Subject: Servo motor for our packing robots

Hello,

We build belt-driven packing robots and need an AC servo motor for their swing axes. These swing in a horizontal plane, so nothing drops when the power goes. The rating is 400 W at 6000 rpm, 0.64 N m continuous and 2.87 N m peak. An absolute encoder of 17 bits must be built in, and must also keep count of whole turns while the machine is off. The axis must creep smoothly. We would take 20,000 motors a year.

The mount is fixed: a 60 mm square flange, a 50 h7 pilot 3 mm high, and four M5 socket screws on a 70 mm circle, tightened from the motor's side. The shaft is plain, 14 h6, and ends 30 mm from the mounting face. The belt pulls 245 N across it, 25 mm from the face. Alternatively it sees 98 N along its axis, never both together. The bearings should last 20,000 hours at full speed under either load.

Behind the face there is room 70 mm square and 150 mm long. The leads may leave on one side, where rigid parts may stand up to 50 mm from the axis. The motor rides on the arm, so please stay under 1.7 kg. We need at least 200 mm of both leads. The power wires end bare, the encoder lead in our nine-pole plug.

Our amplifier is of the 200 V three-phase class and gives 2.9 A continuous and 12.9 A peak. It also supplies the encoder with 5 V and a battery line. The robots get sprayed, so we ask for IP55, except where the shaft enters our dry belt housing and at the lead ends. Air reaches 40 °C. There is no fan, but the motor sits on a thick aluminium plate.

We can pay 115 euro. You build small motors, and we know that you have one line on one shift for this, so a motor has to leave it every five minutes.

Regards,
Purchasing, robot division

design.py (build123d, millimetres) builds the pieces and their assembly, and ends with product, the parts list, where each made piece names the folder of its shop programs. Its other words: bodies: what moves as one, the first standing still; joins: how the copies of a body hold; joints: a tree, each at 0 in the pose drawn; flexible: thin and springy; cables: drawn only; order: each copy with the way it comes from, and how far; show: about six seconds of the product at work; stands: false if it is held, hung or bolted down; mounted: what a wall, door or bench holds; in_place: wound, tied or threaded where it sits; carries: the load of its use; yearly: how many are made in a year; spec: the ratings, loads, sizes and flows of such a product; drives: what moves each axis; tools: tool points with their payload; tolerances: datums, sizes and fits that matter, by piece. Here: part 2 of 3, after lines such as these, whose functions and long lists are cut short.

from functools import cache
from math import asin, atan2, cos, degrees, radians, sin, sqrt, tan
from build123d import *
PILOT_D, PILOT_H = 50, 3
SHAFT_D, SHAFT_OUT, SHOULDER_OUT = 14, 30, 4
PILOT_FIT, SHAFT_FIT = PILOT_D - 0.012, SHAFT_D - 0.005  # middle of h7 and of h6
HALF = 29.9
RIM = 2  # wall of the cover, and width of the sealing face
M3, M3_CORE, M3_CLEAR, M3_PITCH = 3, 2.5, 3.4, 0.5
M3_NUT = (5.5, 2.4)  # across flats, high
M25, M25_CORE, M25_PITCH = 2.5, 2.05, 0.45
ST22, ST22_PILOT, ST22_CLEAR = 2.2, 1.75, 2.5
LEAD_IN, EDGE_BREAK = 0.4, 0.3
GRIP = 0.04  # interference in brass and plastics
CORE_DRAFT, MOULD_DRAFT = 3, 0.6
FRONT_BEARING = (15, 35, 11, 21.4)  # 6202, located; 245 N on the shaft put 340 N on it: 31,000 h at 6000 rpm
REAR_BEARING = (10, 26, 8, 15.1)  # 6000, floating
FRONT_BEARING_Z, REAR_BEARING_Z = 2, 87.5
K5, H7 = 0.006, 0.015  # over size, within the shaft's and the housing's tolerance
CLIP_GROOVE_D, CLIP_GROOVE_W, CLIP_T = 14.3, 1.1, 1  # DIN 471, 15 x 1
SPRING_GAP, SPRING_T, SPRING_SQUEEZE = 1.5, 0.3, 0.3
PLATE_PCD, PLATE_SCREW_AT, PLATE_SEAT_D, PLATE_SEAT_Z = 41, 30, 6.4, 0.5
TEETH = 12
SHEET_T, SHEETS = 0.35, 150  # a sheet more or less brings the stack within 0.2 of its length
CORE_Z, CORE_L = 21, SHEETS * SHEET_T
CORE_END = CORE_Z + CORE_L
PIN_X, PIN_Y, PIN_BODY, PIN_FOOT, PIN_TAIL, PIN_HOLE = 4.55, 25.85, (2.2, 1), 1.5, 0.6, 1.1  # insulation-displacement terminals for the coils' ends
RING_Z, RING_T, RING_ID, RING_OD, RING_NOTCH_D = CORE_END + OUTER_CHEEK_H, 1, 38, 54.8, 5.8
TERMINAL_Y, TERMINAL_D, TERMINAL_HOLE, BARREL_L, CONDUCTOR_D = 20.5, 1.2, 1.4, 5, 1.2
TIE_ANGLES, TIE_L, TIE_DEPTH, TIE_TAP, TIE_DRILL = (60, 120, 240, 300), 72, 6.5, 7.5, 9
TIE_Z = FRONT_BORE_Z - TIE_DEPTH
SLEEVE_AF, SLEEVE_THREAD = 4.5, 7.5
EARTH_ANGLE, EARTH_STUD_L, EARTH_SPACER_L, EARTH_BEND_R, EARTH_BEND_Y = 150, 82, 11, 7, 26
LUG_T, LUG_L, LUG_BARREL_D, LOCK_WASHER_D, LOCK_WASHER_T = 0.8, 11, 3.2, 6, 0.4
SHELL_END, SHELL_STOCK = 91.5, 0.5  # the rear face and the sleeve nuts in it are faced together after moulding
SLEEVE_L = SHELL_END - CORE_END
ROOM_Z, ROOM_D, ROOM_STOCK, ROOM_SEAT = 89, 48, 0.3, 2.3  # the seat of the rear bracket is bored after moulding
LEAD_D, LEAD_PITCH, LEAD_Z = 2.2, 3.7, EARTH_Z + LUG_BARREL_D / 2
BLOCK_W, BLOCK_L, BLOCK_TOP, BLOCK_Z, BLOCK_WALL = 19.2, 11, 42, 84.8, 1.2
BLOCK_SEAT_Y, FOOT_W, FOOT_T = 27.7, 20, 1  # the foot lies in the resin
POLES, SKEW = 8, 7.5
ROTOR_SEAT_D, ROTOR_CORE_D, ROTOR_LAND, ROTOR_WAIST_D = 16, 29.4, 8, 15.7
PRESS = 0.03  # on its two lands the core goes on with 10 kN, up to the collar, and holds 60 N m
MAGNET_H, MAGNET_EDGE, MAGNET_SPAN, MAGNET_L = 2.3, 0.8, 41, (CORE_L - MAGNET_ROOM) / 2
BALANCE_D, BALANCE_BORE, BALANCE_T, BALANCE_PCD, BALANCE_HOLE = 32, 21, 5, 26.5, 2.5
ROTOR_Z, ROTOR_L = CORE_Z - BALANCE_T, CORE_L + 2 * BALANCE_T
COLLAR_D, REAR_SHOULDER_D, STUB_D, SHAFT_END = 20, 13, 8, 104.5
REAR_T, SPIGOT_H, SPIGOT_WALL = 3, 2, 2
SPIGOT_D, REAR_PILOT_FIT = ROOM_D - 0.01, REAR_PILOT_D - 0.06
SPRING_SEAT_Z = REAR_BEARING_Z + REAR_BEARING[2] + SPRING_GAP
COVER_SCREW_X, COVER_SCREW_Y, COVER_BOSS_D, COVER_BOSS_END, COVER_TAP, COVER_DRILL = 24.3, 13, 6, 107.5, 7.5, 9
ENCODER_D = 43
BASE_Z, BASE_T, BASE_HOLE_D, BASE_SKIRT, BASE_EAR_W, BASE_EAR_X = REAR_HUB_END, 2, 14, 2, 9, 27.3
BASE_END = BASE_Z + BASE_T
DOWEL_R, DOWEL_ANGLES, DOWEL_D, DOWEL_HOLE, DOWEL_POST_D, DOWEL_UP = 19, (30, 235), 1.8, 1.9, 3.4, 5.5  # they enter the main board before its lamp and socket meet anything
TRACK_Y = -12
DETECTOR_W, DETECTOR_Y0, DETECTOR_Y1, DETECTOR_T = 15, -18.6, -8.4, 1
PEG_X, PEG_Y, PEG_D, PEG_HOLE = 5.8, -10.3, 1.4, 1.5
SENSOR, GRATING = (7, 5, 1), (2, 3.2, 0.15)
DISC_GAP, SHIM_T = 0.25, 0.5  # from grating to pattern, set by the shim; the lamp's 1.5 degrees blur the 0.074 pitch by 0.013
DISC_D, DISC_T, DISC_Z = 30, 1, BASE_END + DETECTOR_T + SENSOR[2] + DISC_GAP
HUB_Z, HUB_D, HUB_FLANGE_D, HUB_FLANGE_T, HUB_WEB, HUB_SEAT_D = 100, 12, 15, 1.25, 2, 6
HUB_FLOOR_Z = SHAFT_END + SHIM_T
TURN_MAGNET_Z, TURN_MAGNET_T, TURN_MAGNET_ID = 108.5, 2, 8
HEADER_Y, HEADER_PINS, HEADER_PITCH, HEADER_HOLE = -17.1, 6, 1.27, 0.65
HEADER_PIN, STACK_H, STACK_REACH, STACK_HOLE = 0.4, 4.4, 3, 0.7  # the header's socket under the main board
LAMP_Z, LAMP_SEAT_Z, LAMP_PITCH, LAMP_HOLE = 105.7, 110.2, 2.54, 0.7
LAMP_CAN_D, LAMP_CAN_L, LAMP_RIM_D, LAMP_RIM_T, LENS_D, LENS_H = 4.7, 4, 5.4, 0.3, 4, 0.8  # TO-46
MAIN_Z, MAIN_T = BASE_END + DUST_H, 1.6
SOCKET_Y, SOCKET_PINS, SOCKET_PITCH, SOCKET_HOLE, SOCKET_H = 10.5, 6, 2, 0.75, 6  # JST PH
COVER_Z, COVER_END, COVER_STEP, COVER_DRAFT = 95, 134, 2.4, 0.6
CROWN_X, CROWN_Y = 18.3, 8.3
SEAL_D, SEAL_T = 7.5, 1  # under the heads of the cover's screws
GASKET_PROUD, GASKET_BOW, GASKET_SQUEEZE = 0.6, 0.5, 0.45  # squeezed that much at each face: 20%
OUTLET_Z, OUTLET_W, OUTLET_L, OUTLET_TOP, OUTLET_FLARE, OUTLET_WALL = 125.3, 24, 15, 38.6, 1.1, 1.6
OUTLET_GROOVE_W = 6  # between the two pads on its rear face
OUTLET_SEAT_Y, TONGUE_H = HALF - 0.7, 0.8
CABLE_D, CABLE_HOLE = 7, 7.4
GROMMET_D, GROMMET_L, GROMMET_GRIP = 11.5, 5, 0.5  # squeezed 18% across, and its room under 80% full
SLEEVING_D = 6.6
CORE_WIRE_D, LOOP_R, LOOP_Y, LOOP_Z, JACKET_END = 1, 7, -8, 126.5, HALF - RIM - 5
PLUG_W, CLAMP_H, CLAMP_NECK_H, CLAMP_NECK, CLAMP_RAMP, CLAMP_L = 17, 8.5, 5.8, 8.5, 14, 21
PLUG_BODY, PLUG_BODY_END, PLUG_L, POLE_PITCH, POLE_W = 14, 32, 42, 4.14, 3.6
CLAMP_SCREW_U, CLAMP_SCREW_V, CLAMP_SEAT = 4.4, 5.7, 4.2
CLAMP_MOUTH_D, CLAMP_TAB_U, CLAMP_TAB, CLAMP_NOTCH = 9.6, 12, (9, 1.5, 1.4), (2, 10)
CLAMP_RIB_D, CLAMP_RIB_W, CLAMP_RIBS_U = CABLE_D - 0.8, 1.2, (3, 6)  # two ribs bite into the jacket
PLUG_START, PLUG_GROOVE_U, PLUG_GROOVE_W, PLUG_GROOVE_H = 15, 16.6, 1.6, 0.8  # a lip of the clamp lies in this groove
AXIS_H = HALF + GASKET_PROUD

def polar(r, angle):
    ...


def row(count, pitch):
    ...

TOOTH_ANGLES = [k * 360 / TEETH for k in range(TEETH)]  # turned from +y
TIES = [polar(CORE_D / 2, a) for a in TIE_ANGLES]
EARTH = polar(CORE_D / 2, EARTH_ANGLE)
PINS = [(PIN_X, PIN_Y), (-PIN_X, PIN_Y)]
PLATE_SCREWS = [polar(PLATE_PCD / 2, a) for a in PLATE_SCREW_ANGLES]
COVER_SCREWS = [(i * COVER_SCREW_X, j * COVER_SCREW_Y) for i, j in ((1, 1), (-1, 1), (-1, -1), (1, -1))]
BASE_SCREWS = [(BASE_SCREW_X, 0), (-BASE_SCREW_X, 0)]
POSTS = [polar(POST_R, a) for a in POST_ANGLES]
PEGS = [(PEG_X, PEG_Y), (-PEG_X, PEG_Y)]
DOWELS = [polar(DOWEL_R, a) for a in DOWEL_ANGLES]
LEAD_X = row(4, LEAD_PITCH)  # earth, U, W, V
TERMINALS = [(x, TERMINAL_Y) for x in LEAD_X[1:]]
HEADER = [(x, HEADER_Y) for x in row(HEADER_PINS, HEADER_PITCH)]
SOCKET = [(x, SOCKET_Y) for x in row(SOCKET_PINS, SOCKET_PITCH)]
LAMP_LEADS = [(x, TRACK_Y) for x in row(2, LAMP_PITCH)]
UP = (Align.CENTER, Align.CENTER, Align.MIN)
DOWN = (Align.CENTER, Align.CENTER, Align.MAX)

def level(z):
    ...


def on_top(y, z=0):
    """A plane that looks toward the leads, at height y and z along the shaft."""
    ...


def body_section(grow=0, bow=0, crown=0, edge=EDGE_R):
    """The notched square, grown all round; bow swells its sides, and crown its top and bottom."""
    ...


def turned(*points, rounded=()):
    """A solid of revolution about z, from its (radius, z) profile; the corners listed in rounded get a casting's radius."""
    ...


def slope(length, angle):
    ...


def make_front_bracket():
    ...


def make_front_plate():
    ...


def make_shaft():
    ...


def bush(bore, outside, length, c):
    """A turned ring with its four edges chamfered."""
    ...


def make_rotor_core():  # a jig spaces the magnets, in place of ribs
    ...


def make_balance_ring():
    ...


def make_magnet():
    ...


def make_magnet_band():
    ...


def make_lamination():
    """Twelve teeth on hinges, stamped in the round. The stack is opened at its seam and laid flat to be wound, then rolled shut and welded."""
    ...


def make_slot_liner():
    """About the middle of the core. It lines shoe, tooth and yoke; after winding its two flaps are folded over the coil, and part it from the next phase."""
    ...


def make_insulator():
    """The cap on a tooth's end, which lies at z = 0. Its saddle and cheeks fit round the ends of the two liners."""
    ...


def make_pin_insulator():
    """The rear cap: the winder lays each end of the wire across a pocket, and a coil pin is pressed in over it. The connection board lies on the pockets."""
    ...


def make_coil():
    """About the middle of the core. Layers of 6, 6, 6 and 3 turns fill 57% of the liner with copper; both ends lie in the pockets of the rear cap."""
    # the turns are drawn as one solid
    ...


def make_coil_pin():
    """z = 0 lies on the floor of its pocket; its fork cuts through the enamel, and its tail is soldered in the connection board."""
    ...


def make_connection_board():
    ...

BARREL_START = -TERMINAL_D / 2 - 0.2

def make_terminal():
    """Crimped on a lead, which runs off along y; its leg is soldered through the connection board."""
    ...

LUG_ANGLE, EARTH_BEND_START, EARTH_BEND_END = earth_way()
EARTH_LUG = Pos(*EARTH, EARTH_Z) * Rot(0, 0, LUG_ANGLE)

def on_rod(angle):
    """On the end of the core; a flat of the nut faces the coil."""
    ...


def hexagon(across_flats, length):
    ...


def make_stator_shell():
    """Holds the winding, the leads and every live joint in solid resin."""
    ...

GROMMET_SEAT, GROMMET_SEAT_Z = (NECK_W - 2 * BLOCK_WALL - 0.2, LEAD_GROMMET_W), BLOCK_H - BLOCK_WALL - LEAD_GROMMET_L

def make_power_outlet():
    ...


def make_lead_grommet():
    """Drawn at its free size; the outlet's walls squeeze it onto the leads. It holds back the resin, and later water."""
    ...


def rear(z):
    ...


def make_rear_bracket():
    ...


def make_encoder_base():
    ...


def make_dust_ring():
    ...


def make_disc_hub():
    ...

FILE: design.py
def washer(bore, outside, thickness):
    with BuildPart() as p:
        Cylinder(outside / 2, thickness, align=UP)
        Cylinder(bore / 2, thickness, align=UP, mode=Mode.SUBTRACT)
    return p.part


def make_hub_shim():
    return washer(M3, 2 * M3, SHIM_T)


def make_code_disc():
    return washer(HUB_D, DISC_D, DISC_T)


def make_turn_magnet():
    return washer(TURN_MAGNET_ID, HUB_D, TURN_MAGNET_T)


def make_detector_board():
    with BuildPart() as p:
        with BuildSketch() as s:
            with Locations((0, DETECTOR_Y1)):
                Rectangle(DETECTOR_W, DETECTOR_Y1 - DETECTOR_Y0, align=(Align.CENTER, Align.MAX))
            chamfer(s.vertices().group_by(Axis.Y)[0], 1.5)
            with Locations(*PEGS):
                Circle(PEG_HOLE / 2, mode=Mode.SUBTRACT)
            with Locations(*HEADER):
                Circle(HEADER_HOLE / 2, mode=Mode.SUBTRACT)
        extrude(amount=DETECTOR_T)
    return p.part


def make_main_board():
    with BuildPart() as p:
        with BuildSketch():
            Circle(ENCODER_D / 2)
            for places, d in ((POSTS, ST22_CLEAR), (DOWELS, DOWEL_HOLE), (HEADER, STACK_HOLE), (SOCKET, SOCKET_HOLE), (LAMP_LEADS, LAMP_HOLE)):
                with Locations(*places):
                    Circle(d / 2, mode=Mode.SUBTRACT)
        extrude(amount=MAIN_T)
    return p.part


def make_opto_sensor():
    with BuildPart() as p:
        Box(*SENSOR[:2], SENSOR[2] - GRATING[2], align=UP)
        with Locations((0, 0, SENSOR[2])):  # the fixed grating
            Box(*GRATING, align=DOWN)
    return p.part


def make_header():
    """Board stacker; z = 0 lies on the detector board."""
    span, tail = MAIN_Z - STACK_H - BASE_END - DETECTOR_T, DETECTOR_T + 0.6
    with BuildPart() as p:
        with Locations(*[(x, 0, -tail) for x, _ in HEADER]):
            Box(HEADER_PIN, HEADER_PIN, tail + span + STACK_REACH, align=UP)
        with Locations((0, 0, 0), (0, 0, span - 1.5)):
            Box(HEADER_PINS * HEADER_PITCH, 2.1, 1, align=UP)
    return p.part


def make_header_socket():
    """z = 0 lies on the underside of the main board; its contacts grip the header's pins."""
    with BuildPart() as p:
        Box(HEADER_PINS * HEADER_PITCH + 0.4, 2.2, STACK_H, align=DOWN)
        with Locations(*[(x, 0, -STACK_H) for x, _ in HEADER]):
            Box(HEADER_PIN - GRIP, HEADER_PIN - GRIP, STACK_REACH + 0.8, align=UP, mode=Mode.SUBTRACT)
            Cone(HEADER_PITCH / 2 - 0.1, HEADER_PIN / 2 - 0.05, LEAD_IN, align=UP, mode=Mode.SUBTRACT)  # funnels
        with Locations(*[(x, 0) for x, _ in HEADER]):
            Box(HEADER_PIN, 0.2, MAIN_T + 0.8, align=UP)
    return p.part


def make_led():
    """A point source at the focus of its lens; z = 0 is the face of the rim that bears on the pocket."""
    with BuildPart() as p:
        with BuildSketch(Plane.XZ):
            with BuildLine():
                can = Polyline((0, LAMP_CAN_L + LENS_H), (0, -LAMP_RIM_T), (LAMP_RIM_D / 2, -LAMP_RIM_T), (LAMP_RIM_D / 2, 0), (LAMP_CAN_D / 2, 0), (LAMP_CAN_D / 2, LAMP_CAN_L), (LENS_D / 2, LAMP_CAN_L))
                TangentArc(can @ 0, can @ 1, tangent=(1, 0))
            make_face()
        revolve(axis=Axis.Z)
        with Locations(*[(x, 0) for x, _ in LAMP_LEADS]):
            Cylinder(0.22, MAIN_Z + MAIN_T + 1 - LAMP_SEAT_Z, align=DOWN)
    return p.part


SOCKET_W = SOCKET_PINS * SOCKET_PITCH + 1.9


def make_board_socket():
    with BuildPart() as p:
        with Locations((0, -0.55)):
            Box(SOCKET_W, 4.5, SOCKET_H, align=UP)
        with Locations((0, -0.55, 1.5)):
            Box(SOCKET_W - 1, 3.5, SOCKET_H, align=UP, mode=Mode.SUBTRACT)
        with Locations((0, 1.5, 2.5)):  # keyway
            Box(SOCKET_W - 5, 1, SOCKET_H, align=UP, mode=Mode.SUBTRACT)
        with Locations(*[(x, 0, -3.4) for x, _ in SOCKET]):
            Box(0.5, 0.5, 8.4, align=UP)
    return p.part


def make_board_plug():
    with BuildPart() as p:
        with Locations((0, -0.55, 1.5)):
            Box(SOCKET_W - 1 + GRIP, 3.5 + GRIP, 6.5, align=UP)  # friction lock
        with Locations((0, 1.45, 3)):  # key
            Box(SOCKET_W - 5.4, 0.5, 5, align=UP)
        with Locations(*[(x, 0, 1.5) for x, _ in SOCKET]):
            Box(0.5, 0.5, 3.5, align=UP, mode=Mode.SUBTRACT)
        with Locations(*[(x, 0, 8) for x, _ in SOCKET]):
            Box(1.4, 1.4, 2.5, align=DOWN, mode=Mode.SUBTRACT)
    return p.part


# ---- Gasket, cover and encoder outlet

def make_gasket():
    """Drawn at its free thickness, about its middle."""
    half = (COVER_Z - SHELL_END) / 2 + GASKET_SQUEEZE
    with BuildPart() as p:
        with BuildSketch(level(-half)):
            add(body_section(GASKET_PROUD, GASKET_BOW, edge=1.4))
        extrude(amount=2 * half)
        fillet(p.edges().filter_by(Plane.XY), 0.6)
        with BuildSketch(level(-half)):
            add(body_section(-RIM, edge=2))
        extrude(amount=2 * half, mode=Mode.SUBTRACT)
    return p.part


COVER_L = COVER_END - COVER_Z


def corner_steps(x, y, z, draft):
    """The four corners beyond x and y, from z toward the rear."""
    with BuildPart() as p:
        with BuildSketch(level(z + COVER_L)):
            with Locations((x - slope(COVER_L, draft), y - slope(COVER_L, draft))):
                RectangleRounded(HALF, HALF, 1.5 + slope(COVER_L, draft), align=(Align.MIN, Align.MIN))
        extrude(amount=-COVER_L, taper=draft)
        mirror(about=Plane.XZ)
        mirror(about=Plane.YZ)
    return p.part


@cache
def cover_outside():
    with BuildPart() as p:
        with BuildSketch():
            add(body_section(edge=1.2))
        extrude(amount=COVER_L, taper=COVER_DRAFT)
        fillet(p.faces().sort_by(Axis.Z)[-1].edges(), 0.6)
        add(corner_steps(CROWN_X, CROWN_Y, COVER_L - COVER_STEP, 2), mode=Mode.SUBTRACT)
    return p.part


@cache
def cover_room():
    with BuildPart() as p:
        with BuildSketch():
            add(body_section(-RIM, edge=1.2))
        extrude(amount=COVER_L - RIM, taper=COVER_DRAFT)
        add(corner_steps(CROWN_X - RIM, CROWN_Y - RIM, COVER_L - COVER_STEP - RIM, 2), mode=Mode.SUBTRACT)
        # the screws' columns stand on the bracket's bosses, and so limit the gasket's squeeze
        add(corner_steps(COVER_SCREW_X - COVER_BOSS_D / 2, COVER_SCREW_Y - COVER_BOSS_D / 2, COVER_BOSS_END - COVER_Z, COVER_DRAFT), mode=Mode.SUBTRACT)
    return p.part


def outlet_pockets(grow=0):
    with BuildSketch() as s:
        RectangleRounded(OUTLET_W - 2 * (OUTLET_WALL - grow), OUTLET_L - 2 * (OUTLET_WALL - grow), 0.8)
        Rectangle(GROMMET_D + 2.5 - 2 * grow, OUTLET_L, mode=Mode.SUBTRACT)
    return s.sketch


@cache
def outlet_seat():
    """The flat seat of the outlet and the cable's hole."""
    with BuildPart() as p:
        with BuildSketch(on_top(OUTLET_SEAT_Y, OUTLET_Z - COVER_Z)):
            with Locations((0, OUTLET_L / 2 + OUTLET_FLARE + 0.1)):
                RectangleRounded(OUTLET_W + 2 * OUTLET_FLARE + 0.2, OUTLET_L + 8, 1.5 + OUTLET_FLARE, align=(Align.CENTER, Align.MAX))
        extrude(amount=2)
        with BuildSketch(on_top(OUTLET_SEAT_Y, OUTLET_Z - COVER_Z)):
            Circle(CABLE_HOLE / 2)
        extrude(amount=-RIM)
        with BuildSketch(on_top(OUTLET_SEAT_Y, OUTLET_Z - COVER_Z)):  # two tongues locate the outlet, and give its glue a shear face
            add(outlet_pockets(-0.1))
        extrude(amount=TONGUE_H, taper=2, mode=Mode.SUBTRACT)
    return p.part


def cover_screw_holes():
    """Cored from both ends."""
    foot, seat, r, recess = COVER_BOSS_END - COVER_Z, COVER_L - COVER_STEP, M3_CLEAR / 2, SEAL_D / 2 + 0.15
    mouth = r + slope((seat - foot) / 2, MOULD_DRAFT)
    with BuildPart() as p:
        with Locations(*COVER_SCREWS):
            add(turned((0, foot), (mouth, foot), (r, (foot + seat) / 2), (mouth, seat - SEAL_T), (recess, seat - SEAL_T), (recess, seat), (0, seat)))
    return p.part


def make_encoder_cover():
    with BuildPart() as p:
        add(cover_outside())
        add(cover_room(), mode=Mode.SUBTRACT)
        add(outlet_seat(), mode=Mode.SUBTRACT)
        add(cover_screw_holes(), mode=Mode.SUBTRACT)
    return p.part


OUTLET_H = OUTLET_TOP - OUTLET_SEAT_Y


def make_encoder_outlet():
    """z points away from the cover."""
    with BuildPart() as p:
        with BuildSketch():
            RectangleRounded(OUTLET_W + 2 * OUTLET_FLARE, OUTLET_L + 2 * OUTLET_FLARE, 1.5 + OUTLET_FLARE)
        extrude(amount=0.5)
        with BuildSketch(level(0.5)):
            RectangleRounded(OUTLET_W, OUTLET_L, 1.5)
        extrude(amount=OUTLET_H - 0.5, taper=2)
        fillet(p.faces().filter_by(Plane.XY).sort_by(Axis.Z)[1].inner_wires()[0].edges(), OUTLET_FLARE - 0.1)
        fillet(p.faces().sort_by(Axis.Z)[-1].edges(), 1)
        with BuildSketch(level(0.5)):  # two pads, flush with the end of the cover
            for x in row(2, (OUTLET_W + OUTLET_GROOVE_W) / 2):
                with Locations((x, -OUTLET_L / 2 - OUTLET_FLARE + 0.1)):
                    RectangleRounded((OUTLET_W - OUTLET_GROOVE_W) / 2 - 0.2, OUTLET_FLARE + 2.5, 0.8, align=(Align.CENTER, Align.MIN))
        extrude(amount=OUTLET_H - 0.5, taper=2)
        with BuildSketch():
            Circle(GROMMET_D / 2)
        extrude(amount=OUTLET_H - OUTLET_WALL, taper=MOULD_DRAFT, mode=Mode.SUBTRACT)
        with BuildSketch():  # cored out to an even wall
            add(outlet_pockets())
        extrude(amount=OUTLET_H - OUTLET_WALL, taper=2, mode=Mode.SUBTRACT)
        Cylinder(CABLE_HOLE / 2, OUTLET_H, align=UP, mode=Mode.SUBTRACT)
    return p.part


def make_cable_grommet():
    """Drawn at its free size; the outlet's bore squeezes it onto the cable."""
    return bush(CABLE_D - GROMMET_GRIP, GROMMET_D + GROMMET_GRIP, GROMMET_L, LEAD_IN)


def make_cable_tie():
    with BuildPart() as p:
        add(washer(CABLE_D, CABLE_D + 2, 2.5))
        with Locations((CABLE_D / 2 + 2, 0)):
            Box(3.6, 4, 2.5, align=UP)
    return p.part


# ---- Encoder plug: x runs from the cable toward the poles

def make_clamp_half():
    """Both halves are alike: one screw head and one nut lie in each."""
    w = PLUG_W
    with BuildPart() as p:
        with BuildSketch(Plane.XZ):
            Polygon((0, 0), (CLAMP_L, 0), (CLAMP_L, CLAMP_H), (CLAMP_RAMP, CLAMP_H), (CLAMP_NECK, CLAMP_NECK_H), (0, CLAMP_NECK_H), align=None)
        extrude(amount=w / 2, both=True)
        fillet([e for e in p.edges() if e.bounding_box().max.Z > 1 and e.bounding_box().min.X < CLAMP_L - 0.1], 0.6)
        with BuildSketch(Plane.XZ):
            Polygon((CLAMP_NECK + 1, 0), (CLAMP_L, 0), (CLAMP_L, PLUG_BODY / 2), (CLAMP_RAMP + 0.5, PLUG_BODY / 2), (CLAMP_NECK + 1, CABLE_D / 2 + 0.5), align=None)
        extrude(amount=PLUG_BODY / 2, both=True, mode=Mode.SUBTRACT)
        with BuildSketch(Plane.YZ):
            Circle(CABLE_D / 2)
        extrude(amount=CLAMP_RAMP, mode=Mode.SUBTRACT)
        with BuildSketch(Plane.XY):  # bell mouth
            Polygon((0, 0), (1.4, 0), (1.4, CABLE_D / 2), (0, CLAMP_MOUTH_D / 2), align=None)
        revolve(axis=Axis.X, mode=Mode.SUBTRACT)
        for u in CLAMP_RIBS_U:
            with BuildSketch(Plane.YZ.offset(u)):
                Circle(CABLE_D / 2 + 0.5)
                Circle(CLAMP_RIB_D / 2, mode=Mode.SUBTRACT)
                Rectangle(w, w, align=(Align.CENTER, Align.MIN), mode=Mode.INTERSECT)
            extrude(amount=CLAMP_RIB_W)
        with BuildSketch(Plane.YZ.offset(PLUG_GROOVE_U + 0.05)):  # the lip that holds the plug
            Rectangle(PLUG_BODY, PLUG_BODY / 2, align=(Align.CENTER, Align.MIN))
            Rectangle(PLUG_BODY - 2 * PLUG_GROOVE_H + 0.1, PLUG_BODY - 2 * PLUG_GROOVE_H + 0.1, mode=Mode.SUBTRACT)
        extrude(amount=PLUG_GROOVE_W - 0.1)
        with Locations((CLAMP_TAB_U, -w / 2)):  # a tab on one side lies in a recess of the other half
            Box(CLAMP_TAB[0] - 0.2, CLAMP_TAB[1] - 0.1, CLAMP_TAB[2] - 0.1, align=(Align.CENTER, Align.MIN, Align.MAX))
        with Locations((CLAMP_TAB_U, w / 2)):
            Box(*CLAMP_TAB, align=(Align.CENTER, Align.MAX, Align.MIN), mode=Mode.SUBTRACT)
        with Locations((CLAMP_L, 0)):  # room for a finger on the latch
            Box(*CLAMP_NOTCH, CLAMP_H, align=(Align.MAX, Align.CENTER, Align.MIN), mode=Mode.SUBTRACT)
        with Locations((CLAMP_SCREW_U, CLAMP_SCREW_V), (CLAMP_SCREW_U, -CLAMP_SCREW_V)):
            Cylinder(1.1, CLAMP_NECK_H, align=UP, mode=Mode.SUBTRACT)
        with Locations((CLAMP_SCREW_U, -CLAMP_SCREW_V, CLAMP_NECK_H)):
            Cylinder(2.15, CLAMP_NECK_H - CLAMP_SEAT, align=DOWN, mode=Mode.SUBTRACT)
        with BuildSketch(level(CLAMP_NECK_H)):
            with Locations((CLAMP_SCREW_U, CLAMP_SCREW_V)):
                RegularPolygon(2.02, 6, major_radius=False)
        extrude(amount=CLAMP_SEAT - CLAMP_NECK_H, mode=Mode.SUBTRACT)
    return p.part


def make_encoder_plug():
    with BuildPart() as p:
        with BuildSketch(Plane.YZ.offset(PLUG_START)):
            Rectangle(PLUG_BODY, PLUG_BODY)
        extrude(amount=PLUG_BODY_END - PLUG_START)
        with BuildSketch(Plane.YZ.offset(PLUG_GROOVE_U)):
            Rectangle(PLUG_BODY, PLUG_BODY)
            Rectangle(PLUG_BODY - 2 * PLUG_GROOVE_H, PLUG_BODY - 2 * PLUG_GROOVE_H, mode=Mode.SUBTRACT)
        extrude(amount=PLUG_GROOVE_W, mode=Mode.SUBTRACT)
        with BuildSketch(Plane.YZ.offset(PLUG_BODY_END)):
            with GridLocations(POLE_PITCH, POLE_PITCH, 3, 3):
                RectangleRounded(POLE_W, POLE_W, 0.4)
        extrude(amount=PLUG_L - PLUG_BODY_END)
        with BuildSketch(Plane.YZ.offset(PLUG_L)):
            with GridLocations(POLE_PITCH, POLE_PITCH, 3, 3):
                Circle(1.2)
        extrude(amount=-8, mode=Mode.SUBTRACT)
        with BuildSketch(Plane.XY):  # latch
            Polygon((CLAMP_L + 4, PLUG_BODY / 2), (CLAMP_L + 8, PLUG_BODY / 2), (CLAMP_L + 8, PLUG_BODY / 2 + 1.2), (PLUG_L - 5, PLUG_BODY / 2 + 1.2), (PLUG_L - 6, PLUG_BODY / 2 + 2.2),
                    (CLAMP_L + 1, PLUG_BODY / 2 + 2.2), (CLAMP_L + 1, PLUG_BODY / 2 + 1.2), (CLAMP_L + 4, PLUG_BODY / 2 + 1.2), align=None)
        extrude(amount=1.8, both=True)
    return p.part


# ---- Standard parts

def socket_screw(d, length, head_d, key):
    """ISO 4762"""
    with BuildPart() as p:
        add(turned((0, -length), (0.38 * d, -length), (d / 2, 0.12 * d - length), (d / 2, 0), (head_d / 2, 0), (head_d / 2, 0.9 * d), (0.455 * head_d, d), (0, d)))
        with BuildSketch(level(d)):
            RegularPolygon(key / 2, 6, major_radius=False)
        extrude(amount=-0.55 * d, mode=Mode.SUBTRACT)
    return p.part


def pan_screw(d, length, head_d, head_h, point=0):
    """ISO 7045, or with a point a tapping screw"""
    tip = [(0.2, -length), (d / 2, point - length)] if point else [(0.38 * d, -length), (d / 2, 0.12 * d - length)]
    with BuildPart() as p:
        add(turned((0, -length), *tip, (d / 2, 0), (head_d / 2, 0), (head_d / 2, head_h), (0, head_h)))
        fillet(p.faces().sort_by(Axis.Z)[-1].edges(), 0.55 * head_h)
        with BuildSketch(level(head_h)):
            Rectangle(0.5 * head_d, 0.2 * d)
            Rectangle(0.2 * d, 0.5 * head_d)
        extrude(amount=-0.6 * head_h, mode=Mode.SUBTRACT)
    return p.part


def make_plate_screw():
    return socket_screw(M3, 8, 5.5, 2.5)


def make_bracket_screw():
    return socket_screw(M3, 8, 5.5, 2.5)


def make_hub_screw():
    return socket_screw(M3, 8, 5.5, 2.5)


def make_base_screw():
    return pan_screw(M25, 6, 5, 2.1)


def make_cover_screw():
    return pan_screw(M3, 30, 5.6, 2.4)


def make_board_screw():
    return pan_screw(ST22, 19, 4.2, 1.8, point=1.76)


def make_clamp_screw():
    return pan_screw(2, 10, 4, 1.6)


def nut(d, across_flats, height):
    with BuildPart() as p:
        add(hexagon(across_flats, height))
        Cylinder(d / 2, height, align=UP, mode=Mode.SUBTRACT)
    return p.part


def make_clamp_nut():
    return nut(2, 4, 1.6)


def make_earth_nut():
    return nut(M3, *M3_NUT)


def make_earth_spacer():
    return nut(M3, SLEEVE_AF, EARTH_SPACER_L)


def make_lock_washer():
    with BuildPart() as p:
        add(washer(3.2, LOCK_WASHER_D, LOCK_WASHER_T))
        with PolarLocations(LOCK_WASHER_D / 2, 9):
            Box(1.2, 0.5, LOCK_WASHER_T, align=UP, mode=Mode.SUBTRACT)
    return p.part


def make_sealing_washer():
    return washer(M3, SEAL_D, SEAL_T)


def rod(length):
    with BuildPart() as p:
        Cylinder(M3 / 2, length, align=DOWN)
    return p.part


def make_tie_rod():
    return rod(TIE_L)


def make_earth_stud():
    return rod(EARTH_STUD_L)


def make_sleeve_nut():
    """Drawn as faced. Its two threads are blind, and a pin of the mould shuts the rear one, so that no resin gets in."""
    with BuildPart() as p:
        add(hexagon(SLEEVE_AF, SLEEVE_L))
        with Locations((0, 0, 0), (0, 0, SLEEVE_L - SLEEVE_THREAD)):
            Cylinder(M3 / 2, SLEEVE_THREAD, align=UP, mode=Mode.SUBTRACT)
    return p.part


def ball_track(width, split, play):
    """The row of balls, drawn as one ring."""
    with BuildPart() as p:
        with Locations((0, 0, width / 2)):
            Torus(split / 2 + 1.3, width / 4 + play)
    return p.part


def inner_ring(bore, outside, width, split):
    with BuildPart() as p:
        add(bush(bore, split, width, EDGE_BREAK))
        add(ball_track(width, split, 0.02), mode=Mode.SUBTRACT)
    return p.part


def outer_ring(bore, outside, width, split):
    """With its balls and two shields."""
    r, land, inner, c = outside / 2, outside / 2 - 2, split / 2 + 0.1, EDGE_BREAK
    with BuildPart() as p:
        add(turned((inner, c), (land, c), (land, 0), (r - c, 0), (r, c), (r, width - c), (r - c, width), (land, width), (land, width - c), (inner, width - c)))
        add(ball_track(width, split, 0))
    return p.part


def make_front_inner_ring():
    return inner_ring(*FRONT_BEARING)


def make_front_outer_ring():
    return outer_ring(*FRONT_BEARING)


def make_rear_inner_ring():
    return inner_ring(*REAR_BEARING)


def make_rear_outer_ring():
    return outer_ring(*REAR_BEARING)


def make_circlip():
    with BuildPart() as p:
        with BuildSketch():
            with Locations((0, -0.5)):
                Circle(CLIP_GROOVE_D / 2 + 1.7)
            with Locations((0, 8.7)):
                RectangleRounded(8, 4, 1.5)
            Circle(CLIP_GROOVE_D / 2, mode=Mode.SUBTRACT)
            Rectangle(1.4, 12, align=(Align.CENTER, Align.MIN), mode=Mode.SUBTRACT)
            with Locations((-2.3, 9), (2.3, 9)):
                Circle(0.85, mode=Mode.SUBTRACT)
        extrude(amount=CLIP_T)
    return p.part


def make_wave_spring():
    # three waves, drawn a little higher than the gap that they press in, not at their free height
    swing = (SPRING_GAP + SPRING_SQUEEZE - SPRING_T) / 2
    outer = REAR_BEARING[1] / 2 - 0.2

    def wave(r, z):
        return Edge.make_spline([Vector(*polar(r, a), z + swing * cos(radians(3 * a))) for a in range(0, 360, 10)], periodic=True, parameters=list(range(37)))
    edges = [wave(outer - 2.3, -SPRING_T / 2), wave(outer, -SPRING_T / 2), wave(outer, SPRING_T / 2), wave(outer - 2.3, SPRING_T / 2)]
    with BuildPart() as p:
        add(Solid(Shell([Face.make_surface_from_curves(a, b) for a, b in zip(edges, edges[1:] + edges[:1])])).fix())
    return p.part


def lug_body():
    with BuildPart() as p:
        with BuildSketch():
            Circle(2.75)
            Rectangle(LUG_L - 3, 2.6, align=(Align.MIN, Align.CENTER))
        extrude(amount=LUG_T)
        with BuildSketch(Plane.YZ.offset(LUG_L)):
            with Locations((0, LUG_BARREL_D / 2)):
                Circle(LUG_BARREL_D / 2 - 0.02)
        extrude(amount=-5)
    return p.part


def make_earth_lug():
    """Ring terminal for M3; the barrel points along x."""
    with BuildPart() as p:
        add(lug_body())
        Cylinder(1.6, LUG_T, align=UP, mode=Mode.SUBTRACT)
        with BuildSketch(Plane.YZ.offset(LUG_L)):
            with Locations((0, LUG_BARREL_D / 2)):
                Circle(LEAD_D / 2)
        extrude(amount=-2, mode=Mode.SUBTRACT)
    return p.part


# ---- Places

MOTOR = Location(Plane((0, 0, AXIS_H), x_dir=(-1, 0, 0), z_dir=(0, 1, 0)))
PLUG = Pos(73.7, 94.1, 16.4) * Rot(0, 0, 86) * Rot(0, 12, 0) * Rot(-27, 0, 0)
FLIP = Rot(0, 180, 0)


def at(z, x=0, y=0, turn=0):
    return MOTOR * Pos(x, y, z) * Rot(0, 0, turn)


def above(y, z):
    return MOTOR * Location(on_top(y, z))


def spot(x, y, z, frame=MOTOR):
    return list((frame * Pos(x, y, z)).position)


def way(x, y, z, frame=MOTOR):
    return [a - b for a, b in zip(spot(x, y, z, frame), spot(0, 0, 0, frame))]


LUG = MOTOR * EARTH_LUG
CLAMP_SIDES = [PLUG, PLUG * Rot(180, 0, 0)]

if __name__ == "__main__":
    lamination, insulator, pin_insulator, coil, magnet, band = make_lamination(), make_insulator(), make_pin_insulator(), make_coil(), make_magnet(), make_magnet_band()
    balance_ring, terminal, tie_rod, sleeve_nut, clamp_half = make_balance_ring(), make_terminal(), make_tie_rod(), make_sleeve_nut(), make_clamp_half()
    plate_screw, bracket_screw, base_screw, board_screw, cover_screw = make_plate_screw(), make_bracket_screw(), make_base_screw(), make_board_screw(), make_cover_screw()
    clamp_screw, clamp_nut, sealing_washer, slot_liner, coil_pin = make_clamp_screw(), make_clamp_nut(), make_sealing_washer(), make_slot_liner(), make_coil_pin()
    assembly = Compound(children=[
        at(0) * make_front_bracket(),  # Front bracket-1
        at(0) * make_front_plate(),  # Front plate-1
        *[at(PLATE_SEAT_Z, x, y) * FLIP * plate_screw for x, y in PLATE_SCREWS],  # Plate screw
        *[at(CORE_Z + k * SHEET_T) * lamination for k in range(SHEETS)],  # Lamination
        *[at(CORE_Z + CORE_L / 2, turn=a) * side * slot_liner for side in (Location(), FLIP) for a in TOOTH_ANGLES],  # Slot liner
        *[at(CORE_Z, turn=a) * FLIP * insulator for a in TOOTH_ANGLES],  # Insulator
        *[at(CORE_END, turn=a) * pin_insulator for a in TOOTH_ANGLES],  # Pin insulator
        *[at(CORE_Z + CORE_L / 2, turn=a) * coil for a in TOOTH_ANGLES],  # Coil
        *[at(CORE_END + PIN_FOOT, turn=a) * Pos(x, y) * coil_pin for a in TOOTH_ANGLES for x, y in PINS],  # Coil pin
        at(RING_Z) * make_connection_board(),  # Connection board-1
        *[at(RING_Z, x, y) * terminal for x, y in TERMINALS],  # Terminal
        *[at(TIE_Z + TIE_L, x, y) * tie_rod for x, y in TIES],  # Tie rod
        *[MOTOR * on_rod(a) * sleeve_nut for a in TIE_ANGLES],  # Sleeve nut
        at(TIE_Z + EARTH_STUD_L, *EARTH) * make_earth_stud(),  # Earth stud-1
        MOTOR * on_rod(EARTH_ANGLE) * make_earth_spacer(),  # Earth spacer-1
        LUG * make_earth_lug(),  # Earth lug-1
        LUG * Pos(0, 0, LUG_T) * make_lock_washer(),  # Lock washer-1
        LUG * Pos(0, 0, LUG_T + LOCK_WASHER_T) * make_earth_nut(),  # Earth nut-1
        at(0) * make_stator_shell(),  # Stator shell-1

        above(BLOCK_SEAT_Y, BLOCK_Z) * make_power_outlet(),  # Power outlet-1
        above(BLOCK_SEAT_Y + GROMMET_SEAT_Z, BLOCK_Z) * make_lead_grommet(),  # Lead grommet-1
        at(0) * make_shaft(),  # Shaft-1
        at(ROTOR_Z) * make_rotor_core(),  # Rotor core-1
        *[at(z) * balance_ring for z in (ROTOR_Z, CORE_END)],  # Balance ring
        *[at(CORE_Z + i * MAGNET_L, turn=k * 360 / POLES + i * SKEW) * magnet for i in range(2) for k in range(POLES)],  # Magnet
        *[at(CORE_Z + i * MAGNET_L, turn=i * SKEW) * band for i in range(2)],  # Magnet band
        at(FRONT_BEARING_Z) * make_front_inner_ring(),  # Front inner ring-1
        at(FRONT_BEARING_Z) * make_front_outer_ring(),  # Front outer ring-1
        at(FRONT_BEARING_Z - CLIP_T) * make_circlip(),  # Circlip-1
        at(REAR_BEARING_Z) * make_rear_inner_ring(),  # Rear inner ring-1
        at(REAR_BEARING_Z) * make_rear_outer_ring(),  # Rear outer ring-1
        at(SPRING_SEAT_Z - SPRING_GAP / 2) * make_wave_spring(),  # Wave spring-1
        at(SHELL_END) * make_rear_bracket(),  # Rear bracket-1
        *[at(SHELL_END + REAR_T, x, y) * bracket_screw for x, y in TIES],  # Bracket screw
        at(BASE_Z) * make_encoder_base(),  # Encoder base-1
        *[at(BASE_END, x, y) * base_screw for x, y in BASE_SCREWS],  # Base screw
        at(BASE_END) * make_detector_board(),  # Detector board-1
        at(BASE_END + DETECTOR_T, 0, TRACK_Y) * make_opto_sensor(),  # Opto sensor-1
        at(BASE_END + DETECTOR_T, 0, HEADER_Y) * make_header(),  # Header-1
        at(SHAFT_END) * make_hub_shim(),  # Hub shim-1
        at(HUB_Z) * make_disc_hub(),  # Disc hub-1
        at(DISC_Z) * make_code_disc(),  # Code disc-1
        at(TURN_MAGNET_Z) * make_turn_magnet(),  # Turn magnet-1
        at(HUB_FLOOR_Z + HUB_WEB) * make_hub_screw(),  # Hub screw-1
        at(BASE_END) * make_dust_ring(),  # Dust ring-1
        at(LAMP_SEAT_Z, 0, TRACK_Y) * FLIP * make_led(),  # LED-1
        at(MAIN_Z) * make_main_board(),  # Main board-1
        at(MAIN_Z, 0, HEADER_Y) * make_header_socket(),  # Header socket-1
        *[at(MAIN_Z + MAIN_T, x, y) * board_screw for x, y in POSTS],  # Board screw
        at(MAIN_Z + MAIN_T, 0, SOCKET_Y) * make_board_socket(),  # Board socket-1
        at(MAIN_Z + MAIN_T, 0, SOCKET_Y) * make_board_plug(),  # Board plug-1
        at((SHELL_END + COVER_Z) / 2) * make_gasket(),  # Gasket-1
        at(COVER_Z) * make_encoder_cover(),  # Encoder cover-1
        *[at(COVER_END - COVER_STEP - SEAL_T, x, y) * sealing_washer for x, y in COVER_SCREWS],  # Sealing washer
        *[at(COVER_END - COVER_STEP, x, y) * cover_screw for x, y in COVER_SCREWS],  # Cover screw
        above(OUTLET_SEAT_Y, OUTLET_Z) * make_encoder_outlet(),  # Encoder outlet-1
        above(OUTLET_SEAT_Y, OUTLET_Z) * make_cable_grommet(),  # Cable grommet-1
        above(HALF - RIM - 2.85, OUTLET_Z) * make_cable_tie(),  # Cable tie-1
        PLUG * make_encoder_plug(),  # Encoder plug-1
        *[side * clamp_half for side in CLAMP_SIDES],  # Clamp half
        *[side * Pos(CLAMP_SCREW_U, -CLAMP_SCREW_V, CLAMP_SEAT) * clamp_screw for side in CLAMP_SIDES],  # Clamp screw
        *[side * Pos(CLAMP_SCREW_U, CLAMP_SCREW_V, CLAMP_SEAT) * clamp_nut for side in CLAMP_SIDES],  # Clamp nut
    ])


# ---- The product

def copies(name, first, last=None):
    return [f"{name}-{k}" for k in (range(first, last + 1) if last else range(1, first + 1))]


def limits(z, drawn, nominal, lower, upper):
    """The round face at z that is drawn at that diameter, and made between two ISO 286 deviations from its nominal size."""
    return {"at": [0, drawn / 2, z], "size": [round(nominal + deviation - drawn, 3) for deviation in (lower, upper)]}


def cable(d, finish, *stations):
    """A cable through stations of (point, direction)."""
    return {"d": d, "finish": finish, "through": [["stator", list(p), list(Vector(*w).normalized())] for p, w in stations]}


def smooth(points):
    """Stations for the inner points of a run, each heading from its neighbour before to its neighbour after."""
    v = [Vector(*p) for p in points]
    return [(b, (b - a).normalized() + (c - b).normalized()) for a, b, c in zip(v, v[1:], v[2:])]


RISE, AFT, FORE = way(0, 1, 0), way(0, 0, 1), way(0, 0, -1)
ENCODER_RUN = [(0, 122.5, 79), (0.5, 114, 89), (1.5, 101, 95), (3, 84.5, 96.5), (7.5, 61.5, 95.5), (14.5, 36, 91.5), (23, 14.5, 86), (33, 0, 76.5), (41, -5.5, 62.5),
               (50, -2.5, 43), (59.5, 11.5, 25), (66.5, 37.5, 16), (70.5, 68.5, 17)]
SLEEVING_RUN = [(-5.5, 64.5, 92), (1, 44.5, 90.5), (9.5, 24.5, 86), (19, 8.5, 80.5), (28, -1.5, 70), (35, -6, 53), (42.5, -2, 31.5), (50, 9.5, 14), (57, 26.5, 5),
                (62.5, 48.5, 4.5), (64.5, 71, 11), (65, 84, 23.5), (64.5, 89, 34.5)]
SLEEVING = [(Vector(*SLEEVING_RUN[0]), Vector(0.1, -1, 0.05)), *smooth(SLEEVING_RUN), (Vector(*SLEEVING_RUN[-1]), Vector(0.05, 0.6, 0.8))]
EARTH_TIP, TWIST = (67.3, 100.4, 44.4), 12  # degrees from one station of the sleeving to the next


def strand(stations, side, offset, place, twist=0):
    """One wire of a bundle: that far from the bundle's middle, at that angle from the way side."""
    wire, side = [], Vector(*side)
    for n, (point, heading) in enumerate(stations):
        heading = Vector(*heading).normalized()
        side = (side - heading * side.dot(heading)).normalized()
        wire.append((Vector(*point) + side.rotate(Axis((0, 0, 0), heading), place + n * twist) * offset, heading))
    return wire


def power_wire(k, finish, start, place, end=()):
    """From its terminal through the outlet and along the sleeving."""
    return cable(LEAD_D, finish, *start, (spot(LEAD_X[k], BLOCK_SEAT_Y, LEAD_Z), RISE), (spot(LEAD_X[k], BLOCK_TOP, LEAD_Z), RISE), *strand(SLEEVING, (1, 0, 0), LEAD_D * 0.72, place, TWIST), *end)


def encoder_core(x, finish):
    """From the board's plug round a loop, which lets the cover be laid aside, and into the cable's jacket."""
    top, down = MAIN_Z + MAIN_T + 8, way(0, -1, 0)
    loop = [(spot(0, LOOP_Y, LOOP_Z), down), (spot(LOOP_R, LOOP_Y - LOOP_R, LOOP_Z), way(1, 0, 0)), (spot(2 * LOOP_R, LOOP_Y, LOOP_Z), RISE),
            (spot(2 * LOOP_R, 0, LOOP_Z), RISE), (spot(0, JACKET_END, OUTLET_Z), RISE)]
    return cable(CORE_WIRE_D, finish, (spot(x, SOCKET_Y, top - 2.5), AFT), (spot(x, SOCKET_Y, top), AFT), (spot(x, SOCKET_Y - LOOP_Z + top, LOOP_Z), down),
                 *strand(loop, AFT, -x * CORE_WIRE_D / SOCKET_PITCH, 90))


def from_terminal(k):
    return [(spot(LEAD_X[k], TERMINAL_Y + BARREL_START + BARREL_L, LEAD_Z), RISE)]


FROM_LUG = [(spot(LUG_L - 2, 0, LUG_BARREL_D / 2, LUG), way(1, 0, 0, LUG)), (spot(*EARTH_BEND_START, LEAD_Z), way(1, 0, 0, LUG)), (spot(*EARTH_BEND_END, LEAD_Z), RISE)]
COIL_PINS = copies("Coil pin", 2 * TEETH)
MOULDED_IN = ["Front bracket-1", *copies("Lamination", SHEETS), *copies("Slot liner", 2 * TEETH), *copies("Insulator", TEETH), *copies("Pin insulator", TEETH), *copies("Coil", TEETH), *COIL_PINS,
              "Connection board-1", *copies("Terminal", 3), *copies("Tie rod", 4), *copies("Sleeve nut", 4), "Earth stud-1", "Earth spacer-1", "Earth lug-1", "Lock washer-1", "Earth nut-1",
              "Power outlet-1", "Lead grommet-1"]
FRONT_SEAT_Z, REAR_SEAT_Z = FRONT_BEARING_Z + FRONT_BEARING[2] / 2, REAR_BEARING_Z + REAR_BEARING[2] / 2
product = {
    "name": "AC servo motor, 400 W, 6000 rpm, 60 mm flange",
    "yearly": 20000,
    "pieces": {
        "Front bracket": {"folder": "front_bracket", "material": "aluminium A380", "finish": "aluminium"},
        "Front plate": {"folder": "front_plate", "material": "free-cutting steel 11SMnPb30", "finish": "#848484 phosphate"},
        "Shaft": {"folder": "shaft", "material": "steel C45", "finish": "steel"},
        "Rotor core": {"folder": "rotor_core", "material": "free-cutting steel 11SMnPb30", "finish": "steel"},
        "Balance ring": {"folder": "balance_ring", "material": "brass C360", "finish": "brass"},
        "Lamination": {"folder": "lamination", "material": "electrical steel M270-35A", "finish": "steel"},
        "Insulator": {"folder": "insulator", "material": "PBT-GF30 V0", "finish": "#e6e0cc plastic"},
        "Pin insulator": {"folder": "pin_insulator", "material": "PBT-GF30 V0", "finish": "#e6e0cc plastic"},
        "Connection board": {"folder": "connection_board", "material": "FR4", "finish": "green plastic"},
        "Stator shell": {"folder": "stator_shell", "material": "bakelite", "finish": "#38383a plastic"},
        "Power outlet": {"folder": "power_outlet", "material": "PBT-GF30 V0", "finish": "black plastic"},
        "Lead grommet": {"folder": "lead_grommet", "material": "rubber NBR", "finish": "black rubber"},
        "Rear bracket": {"folder": "rear_bracket", "material": "aluminium A380", "finish": "aluminium"},
        "Encoder base": {"folder": "encoder_base", "material": "PPS-GF40", "finish": "#4a3c30 plastic"},
        "Detector board": {"folder": "detector_board", "material": "FR4", "finish": "green plastic"},
        "Disc hub": {"folder": "disc_hub", "material": "aluminium 6061-T6", "finish": "aluminium"},
        "Dust ring": {"folder": "dust_ring", "material": "PBT-GF30 V0", "finish": "black plastic"},
        "Main board": {"folder": "main_board", "material": "FR4", "finish": "green plastic"},
        "Gasket": {"folder": "gasket", "material": "rubber NBR", "finish": "black rubber"},
        "Encoder cover": {"folder": "encoder_cover", "material": "PBT-GF30 V0", "finish": "#1e1f24 plastic"},
        "Encoder outlet": {"folder": "encoder_outlet", "material": "PBT-GF30 V0", "finish": "#1e1f24 plastic"},
        "Cable grommet": {"folder": "cable_grommet", "material": "rubber NBR", "finish": "black rubber"},
        "Coil": {"bought": "enamelled copper wire 0.75, class F, 21 turns", "material": "copper", "finish": "copper", "grams": 10.9},
        "Slot liner": {"bought": "slot insulation film 0.2, polyester, class F, cut and creased", "material": "PET", "finish": "white plastic", "grams": 0.26},
        "Coil pin": {"bought": "insulation-displacement terminal for 0.75 enamelled wire, with solder tail, tinned brass", "material": "brass", "finish": "tin", "grams": 0.06},
        "Magnet": {"bought": "arc magnet NdFeB N42SH, nickel-plated", "material": "NdFeB", "finish": "nickel", "grams": 3.8},
        "Magnet band": {"bought": "glass-fibre banding tape 0.1, epoxy-impregnated", "material": "glass fibre", "finish": "#c8b464 plastic", "grams": 0.5},
        "Terminal": {"bought": "right-angle board-in crimp terminal, 0.75 mm2, tinned brass", "material": "brass", "finish": "tin", "grams": 0.18},
        "Tie rod": {"bought": f"ROD M3x{TIE_L}"},
        "Sleeve nut": {"bought": "hexagon spacer M3, 4.5 x 18.5, brass, a blind thread in each end", "material": "brass", "finish": "brass", "grams": 1.9,
                       "threads": [{"male": False, "d": M3, "pitch": M3_PITCH, "from": [0, 0, z], "to": [0, 0, z + SLEEVE_THREAD]} for z in (0, SLEEVE_L - SLEEVE_THREAD)]},
        "Earth stud": {"bought": f"ROD M3x{EARTH_STUD_L}"},
        "Earth spacer": {"bought": "hexagon spacer M3, 4.5 x 11, brass, tapped through", "material": "brass", "finish": "brass", "grams": 1.1,
                         "threads": [{"male": False, "d": M3, "pitch": M3_PITCH, "from": [0, 0, 0], "to": [0, 0, EARTH_SPACER_L]}]},
        "Front inner ring": {"bought": "BEARING 6202"},
        "Front outer ring": {"bought": "BEARING 6202"},
        "Rear inner ring": {"bought": "BEARING 6000"},
        "Rear outer ring": {"bought": "BEARING 6000"},
        "Circlip": {"bought": "circlip DIN 471 15 x 1", "material": "spring steel", "finish": "blackened steel", "grams": 0.7, "flexible": True},
        "Wave spring": {"bought": "bearing preload wave spring 25.6 x 21 x 0.3, 2.6 high when free, 45 N at 1.5", "material": "spring steel", "finish": "blackened steel", "grams": 0.4, "flexible": True},
        "Plate screw": {"bought": "ISO4762 M3x8", "finish": "blackened steel"},
        "Bracket screw": {"bought": "ISO4762 M3x8"},
        "Hub screw": {"bought": "ISO4762 M3x8"},
        "Base screw": {"bought": "ISO7045 M2.5x6"},
        "Board screw": {"bought": "TAPPING 2.2x19"},
        "Cover screw": {"bought": "ISO7045 M3x30"},
        "Earth nut": {"bought": "ISO4032 M3"},
        "Lock washer": {"bought": "toothed lock washer DIN 6798 A, M3", "material": "spring steel", "finish": "zinc steel", "grams": 0.05},
        "Sealing washer": {"bought": "bonded seal M3, 7.5 x 1, steel with an NBR lip", "material": "steel", "finish": "zinc steel", "grams": 0.2},
        "Earth lug": {"bought": "earth ring terminal M3, 0.75 mm2, tinned copper", "material": "copper", "finish": "tin", "grams": 0.5},
        "Hub shim": {"bought": "shim washer DIN 988, 3 x 6, chosen from 0.1 to 0.9 in steps of 0.05", "material": "steel", "finish": "steel", "grams": 0.08},
        "Code disc": {"bought": "encoder code disc 30 x 12 x 1, chrome on glass, 17 bit: 1024 lines and an absolute code", "material": "glass", "finish": "clear", "grams": 1.5},
        "Turn magnet": {"bought": "ring magnet 12 x 8 x 2, magnetised across", "material": "NdFeB", "finish": "nickel", "grams": 0.9},
        "Opto sensor": {"bought": "photodiode array with grating and interpolator, 17 bit, 5 V, optoQFN38", "material": "plastic", "finish": "black plastic", "grams": 0.1},
        "Header": {"bought": "board stacker, 6 pins at 1.27", "material": "brass", "finish": "gold", "grams": 0.2},
        "Header socket": {"bought": "socket strip, 6 poles at 1.27", "material": "PA6", "finish": "black plastic", "grams": 0.1},
        "LED": {"bought": "point-source LED for encoders, 850 nm, 20 mA, TO-46 with collimating lens, beam within 1.5 degrees", "material": "glass", "finish": "clear", "grams": 0.3},
        "Board socket": {"bought": "socket JST B6B-PH-K, 2 A", "material": "PA6", "finish": "white plastic", "grams": 0.4},
        "Board plug": {"bought": "plug JST PHR-6, 2 A", "material": "PA6", "finish": "white plastic", "grams": 0.3},
        "Cable tie": {"bought": "cable tie 2.5", "material": "PA6", "finish": "white plastic", "grams": 0.2},
        "Encoder plug": {"bought": "plug Mini-Universal MATE-N-LOK, 9 poles", "material": "PA6", "finish": "#232325 plastic", "grams": 4},
        "Clamp half": {"bought": "cable clamp shell for a 9-pole plug", "material": "PA6", "finish": "#232325 plastic", "grams": 1.5},
        "Clamp screw": {"bought": "ISO7045 M2x10"},
        "Clamp nut": {"bought": "ISO4032 M2"},
    },
    "bodies": {
        "stator": ["Front bracket-1"],
        "rotor": ["Shaft-1", "Rotor core-1", *copies("Balance ring", 2), *copies("Magnet", 2 * POLES), *copies("Magnet band", 2), "Front inner ring-1", "Rear inner ring-1",
                  "Circlip-1", "Hub shim-1", "Disc hub-1", "Code disc-1", "Turn magnet-1", "Hub screw-1"],
    },
    "joins": [
        *[[f"Lamination-{k}", f"Lamination-{k + 1}", "weld"] for k in range(1, SHEETS)],  # a laser bead in the groove behind each tooth, and one along the seam once the chain is shut
        *[[name, f"Pin insulator-{k // 2 + 1}", "press"] for k, name in enumerate(COIL_PINS)],
        *[[name, "Connection board-1", "solder"] for name in COIL_PINS + copies("Terminal", 3)],
        *[["Stator shell-1", name, "overmould"] for name in MOULDED_IN],
        *[[name, "Shaft-1", "press"] for name in ("Rotor core-1", "Front inner ring-1", "Rear inner ring-1")],
        *[[name, "Rotor core-1", "press"] for name in copies("Balance ring", 2)],
        *[[name, "Rotor core-1", "glue"] for name in copies("Magnet", 2 * POLES)],
        *[[f"Magnet band-{k // POLES + 1}", name, "glue"] for k, name in enumerate(copies("Magnet", 2 * POLES))],
        ["Circlip-1", "Shaft-1", "snap"],
        ["Code disc-1", "Disc hub-1", "glue"], ["Turn magnet-1", "Disc hub-1", "glue"],
        ["Detector board-1", "Encoder base-1", "glue"],
        ["Opto sensor-1", "Detector board-1", "solder"], ["Header-1", "Detector board-1", "solder"],
        *[[name, "Main board-1", "solder"] for name in ("Header socket-1", "LED-1", "Board socket-1")],
        ["Header-1", "Header socket-1", "press"], ["Board plug-1", "Board socket-1", "press"],  # plugged in by hand, and held by their spring contacts
        ["Encoder outlet-1", "Encoder cover-1", "glue"],  # epoxy, which also seals it
        # medium-strength thread locker, which a key undoes
        ["Hub screw-1", "Shaft-1", "glue"],
        *[[name, "Front bracket-1", "glue"] for name in copies("Plate screw", 3)],
        *[[screw, nut, "glue"] for screw, nut in zip(copies("Bracket screw", 4), copies("Sleeve nut", 4))],
        *[[name, "Rear bracket-1", "glue"] for name in copies("Base screw", 2) + copies("Cover screw", 4)],
    ],
    "tolerances": {
        "Shaft": {"datums": [[0, (ROTOR_SEAT_D + PRESS) / 2, ROTOR_Z + ROTOR_LAND / 2], [0, COLLAR_D / 2 - 1, FRONT_BEARING_Z + FRONT_BEARING[2]]], "features": [
            limits(-SHAFT_OUT / 2, SHAFT_FIT, SHAFT_D, -0.011, 0),  # h6
            limits(FRONT_SEAT_Z, FRONT_BEARING[0] + K5, FRONT_BEARING[0], 0.001, 0.009),  # k5
            limits(REAR_SEAT_Z, REAR_BEARING[0] + K5, REAR_BEARING[0], 0.001, 0.007),  # k5
            *[limits(ROTOR_Z + z, ROTOR_SEAT_D + PRESS, ROTOR_SEAT_D, 0.023, 0.034) for z in (ROTOR_LAND / 2, ROTOR_L - ROTOR_LAND / 2)]]},  # r6, in the core's H7
        "Rotor core": {"features": [limits(z, BALANCE_BORE + GRIP, BALANCE_BORE, 0.035, 0.056) for z in (BALANCE_T / 2, ROTOR_L - BALANCE_T / 2)]},  # s7: the brass rings stay tight when hot
        "Front bracket": {"features": [
            limits(-PILOT_H / 2, PILOT_FIT, PILOT_D, -0.025, 0),  # h7
            limits(FRONT_SEAT_Z, FRONT_BEARING[1] + H7, FRONT_BEARING[1], 0, 0.025)]},  # H7
        "Stator shell": {"datums": [[0, HALF - RIM, SHELL_END], [0, ROOM_D / 2, SHELL_END - SPIGOT_H / 2]], "features": [
            limits(SHELL_END - SPIGOT_H / 2, ROOM_D, ROOM_D, 0, 0.025)]},  # H7
        "Rear bracket": {"features": [
            limits(-SPIGOT_H / 2, SPIGOT_D, ROOM_D, -0.025, 0),  # h7
            limits(rear(REAR_SEAT_Z), REAR_BEARING[1] + H7, REAR_BEARING[1], 0, 0.021)]},  # H7
    },
    "joints": [{"name": "shaft", "type": "hinge", "on": "stator", "moves": "rotor", "at": spot(0, 0, 0), "axis": FORE}],
    "drives": [{"joint": "shaft", "by": ["Coil-1", "Magnet-1"], "rated": 0.64, "peak": 2.87, "speed": 36000, "brake": False}],
    "tools": [{"on": "Shaft-1", "at": spot(0, 0, -SHAFT_OUT / 2), "payload_kg": 25}],
    # Supply: the amplifier (750 W class, 200 to 230 V) stands in a cabinet of its own, with the fuse, overload trip, stop input and dynamic brake.
    # Winding, 3 x 200 V, 2.9 A rated, 12.9 A peak: leads U, V and W of 0.75 mm2 (ETFE, 150 C), crimped in the terminals of the connection board; their free ends are cut, without a plug.
    # Earth: the green lead, to its lug on the earth stud, which stands in the front bracket and clamps the core; the tie rods bond the rear bracket to it.
    # All four leads are moulded into the shell with their terminals, so that the resin takes a pull, and none of them goes to a piece that comes off.
    # Encoder, 5 V 0.1 A, and 3.6 V from the amplifier's battery: plug, screened cable with the RS-485 pair, six cores to the socket of the main board.
    # The main board regulates the LED and feeds the turn sensors, and the detector board through the header. There is no brake and no fan.
    "cables": [
        power_wire(0, "#6cc04a plastic", FROM_LUG, -45, [(EARTH_TIP, (0.2, 0.75, 0.6))]),
        power_wire(1, "#d0201a plastic", from_terminal(1), 45),
        power_wire(2, "black plastic", from_terminal(2), 135),
        power_wire(3, "#d8d8d4 plastic", from_terminal(3), -135),
        cable(SLEEVING_D, "black plastic", *SLEEVING),
        cable(CABLE_D, "#38383a rubber", (spot(0, JACKET_END, OUTLET_Z), RISE), (spot(0, OUTLET_TOP, OUTLET_Z), RISE),
              *smooth([spot(0, OUTLET_TOP, OUTLET_Z), *ENCODER_RUN, spot(0, 0, 0, PLUG)]), (spot(0, 0, 0, PLUG), way(1, 0, 0, PLUG)), (spot(PLUG_START, 0, 0, PLUG), way(1, 0, 0, PLUG))),
        *[encoder_core(x, f"{colour} plastic") for (x, _), colour in zip(SOCKET, ("red", "black", "orange", "blue", "white", "grey"))],
    ],
    "order": [
        {"put": ["Front bracket-1"]},
        {"put": [*copies("Tie rod", 4), "Earth stud-1"], "from": AFT, "travel": 20},
        {"group": "wound stator", "steps": [
            {"put": ["Lamination-1"]},
            *[{"put": [name], "from": AFT, "travel": 2} for name in copies("Lamination", 2, SHEETS)],
            {"put": copies("Slot liner", TEETH), "from": AFT, "travel": 60},
            {"put": copies("Slot liner", TEETH + 1, 2 * TEETH), "from": AFT, "travel": 60},
            {"put": copies("Insulator", TEETH), "from": FORE, "travel": 10},
            {"put": copies("Pin insulator", TEETH), "from": AFT, "travel": 10},
            {"put": copies("Coil", TEETH), "in_place": "wound"},  # in layers, with the chain of teeth opened flat; it is then rolled shut on a mandrel
            {"put": COIL_PINS, "from": AFT, "travel": 10},
            {"put": ["Connection board-1"], "from": AFT, "travel": 10},
            {"put": copies("Terminal", 3), "from": AFT, "travel": 10}]},  # with the leads crimped in
        {"put": ["@wound stator"], "from": AFT, "travel": 80},  # into the seats of the bracket's bosses
        {"put": [*copies("Sleeve nut", 4), "Earth spacer-1"], "from": AFT, "travel": 20},  # tightened on the moulding mandrel, whose nose stands in the bore of the bearing's shoulder
        {"put": ["Earth lug-1"], "from": AFT, "travel": 10},
        {"put": ["Lock washer-1"], "from": AFT, "travel": 10},
        {"put": ["Earth nut-1"], "from": AFT, "travel": 10},
        {"group": "outlet", "steps": [
            {"put": ["Power outlet-1"]},
            {"put": ["Lead grommet-1"], "from": way(0, -1, 0), "travel": 15}]},
        {"put": ["@outlet"], "from": RISE, "travel": 20},  # slid down the four leads; the mould shuts on its neck
        {"put": ["Stator shell-1"], "from": AFT, "travel": 90},  # not slid on: it is moulded round the stator, and then faced and bored
        {"group": "rotor", "steps": [
            {"put": ["Shaft-1"]},
            {"put": ["Rotor core-1"], "from": AFT, "travel": 95},  # the press backs the shaft on the front of its collar
            {"put": ["Balance ring-1"], "from": FORE, "travel": 55},  # the press backs the rear end of the core, not the shaft
            {"put": copies("Magnet", POLES), "from": AFT, "travel": 65},
            {"put": copies("Magnet", POLES + 1, 2 * POLES), "from": AFT, "travel": 35},
            {"put": ["Balance ring-2"], "from": AFT, "travel": 35},
            {"put": ["Magnet band-1"], "in_place": "wound"},
            {"put": ["Magnet band-2"], "in_place": "wound"},
            {"put": ["Rear inner ring-1", "Rear outer ring-1"], "from": AFT, "travel": 20}]},
        {"put": ["@rotor"], "from": AFT, "travel": 130},
        {"put": ["Front inner ring-1", "Front outer ring-1"], "from": FORE, "travel": 45},
        {"put": ["Circlip-1"], "from": FORE, "travel": 35},
        {"put": ["Front plate-1"], "from": FORE, "travel": 35},
        {"put": copies("Plate screw", 3), "from": FORE, "travel": 15},
        {"group": "rear end", "steps": [
            {"put": ["Rear bracket-1"]},
            {"put": ["Wave spring-1"], "from": FORE, "travel": 15}]},
        {"put": ["@rear end"], "from": AFT, "travel": 25},
        {"put": copies("Bracket screw", 4), "from": AFT, "travel": 20},
        {"group": "detector", "steps": [
            {"put": ["Detector board-1"]},
            {"put": ["Opto sensor-1", "Header-1"], "from": AFT, "travel": 5}]},
        {"put": ["Encoder base-1"], "from": AFT, "travel": 15},  # the setting jig grips it by its ears until its screws are in
        {"put": ["@detector"], "from": AFT, "travel": 10},
        {"put": ["Hub shim-1"], "from": AFT, "travel": 10},  # chosen by gauging from the shaft's end to the grating
        {"put": ["Disc hub-1"], "from": AFT, "travel": 20},
        {"put": ["Hub screw-1"], "from": AFT, "travel": 20},
        {"put": ["Code disc-1"], "from": AFT, "travel": 10},  # turned to the U phase, centred within 0.002 under a camera while the shaft turns in its bearings, and bonded there
        {"put": ["Turn magnet-1"], "from": AFT, "travel": 10},
        {"put": ["Dust ring-1"], "from": AFT, "travel": 20},
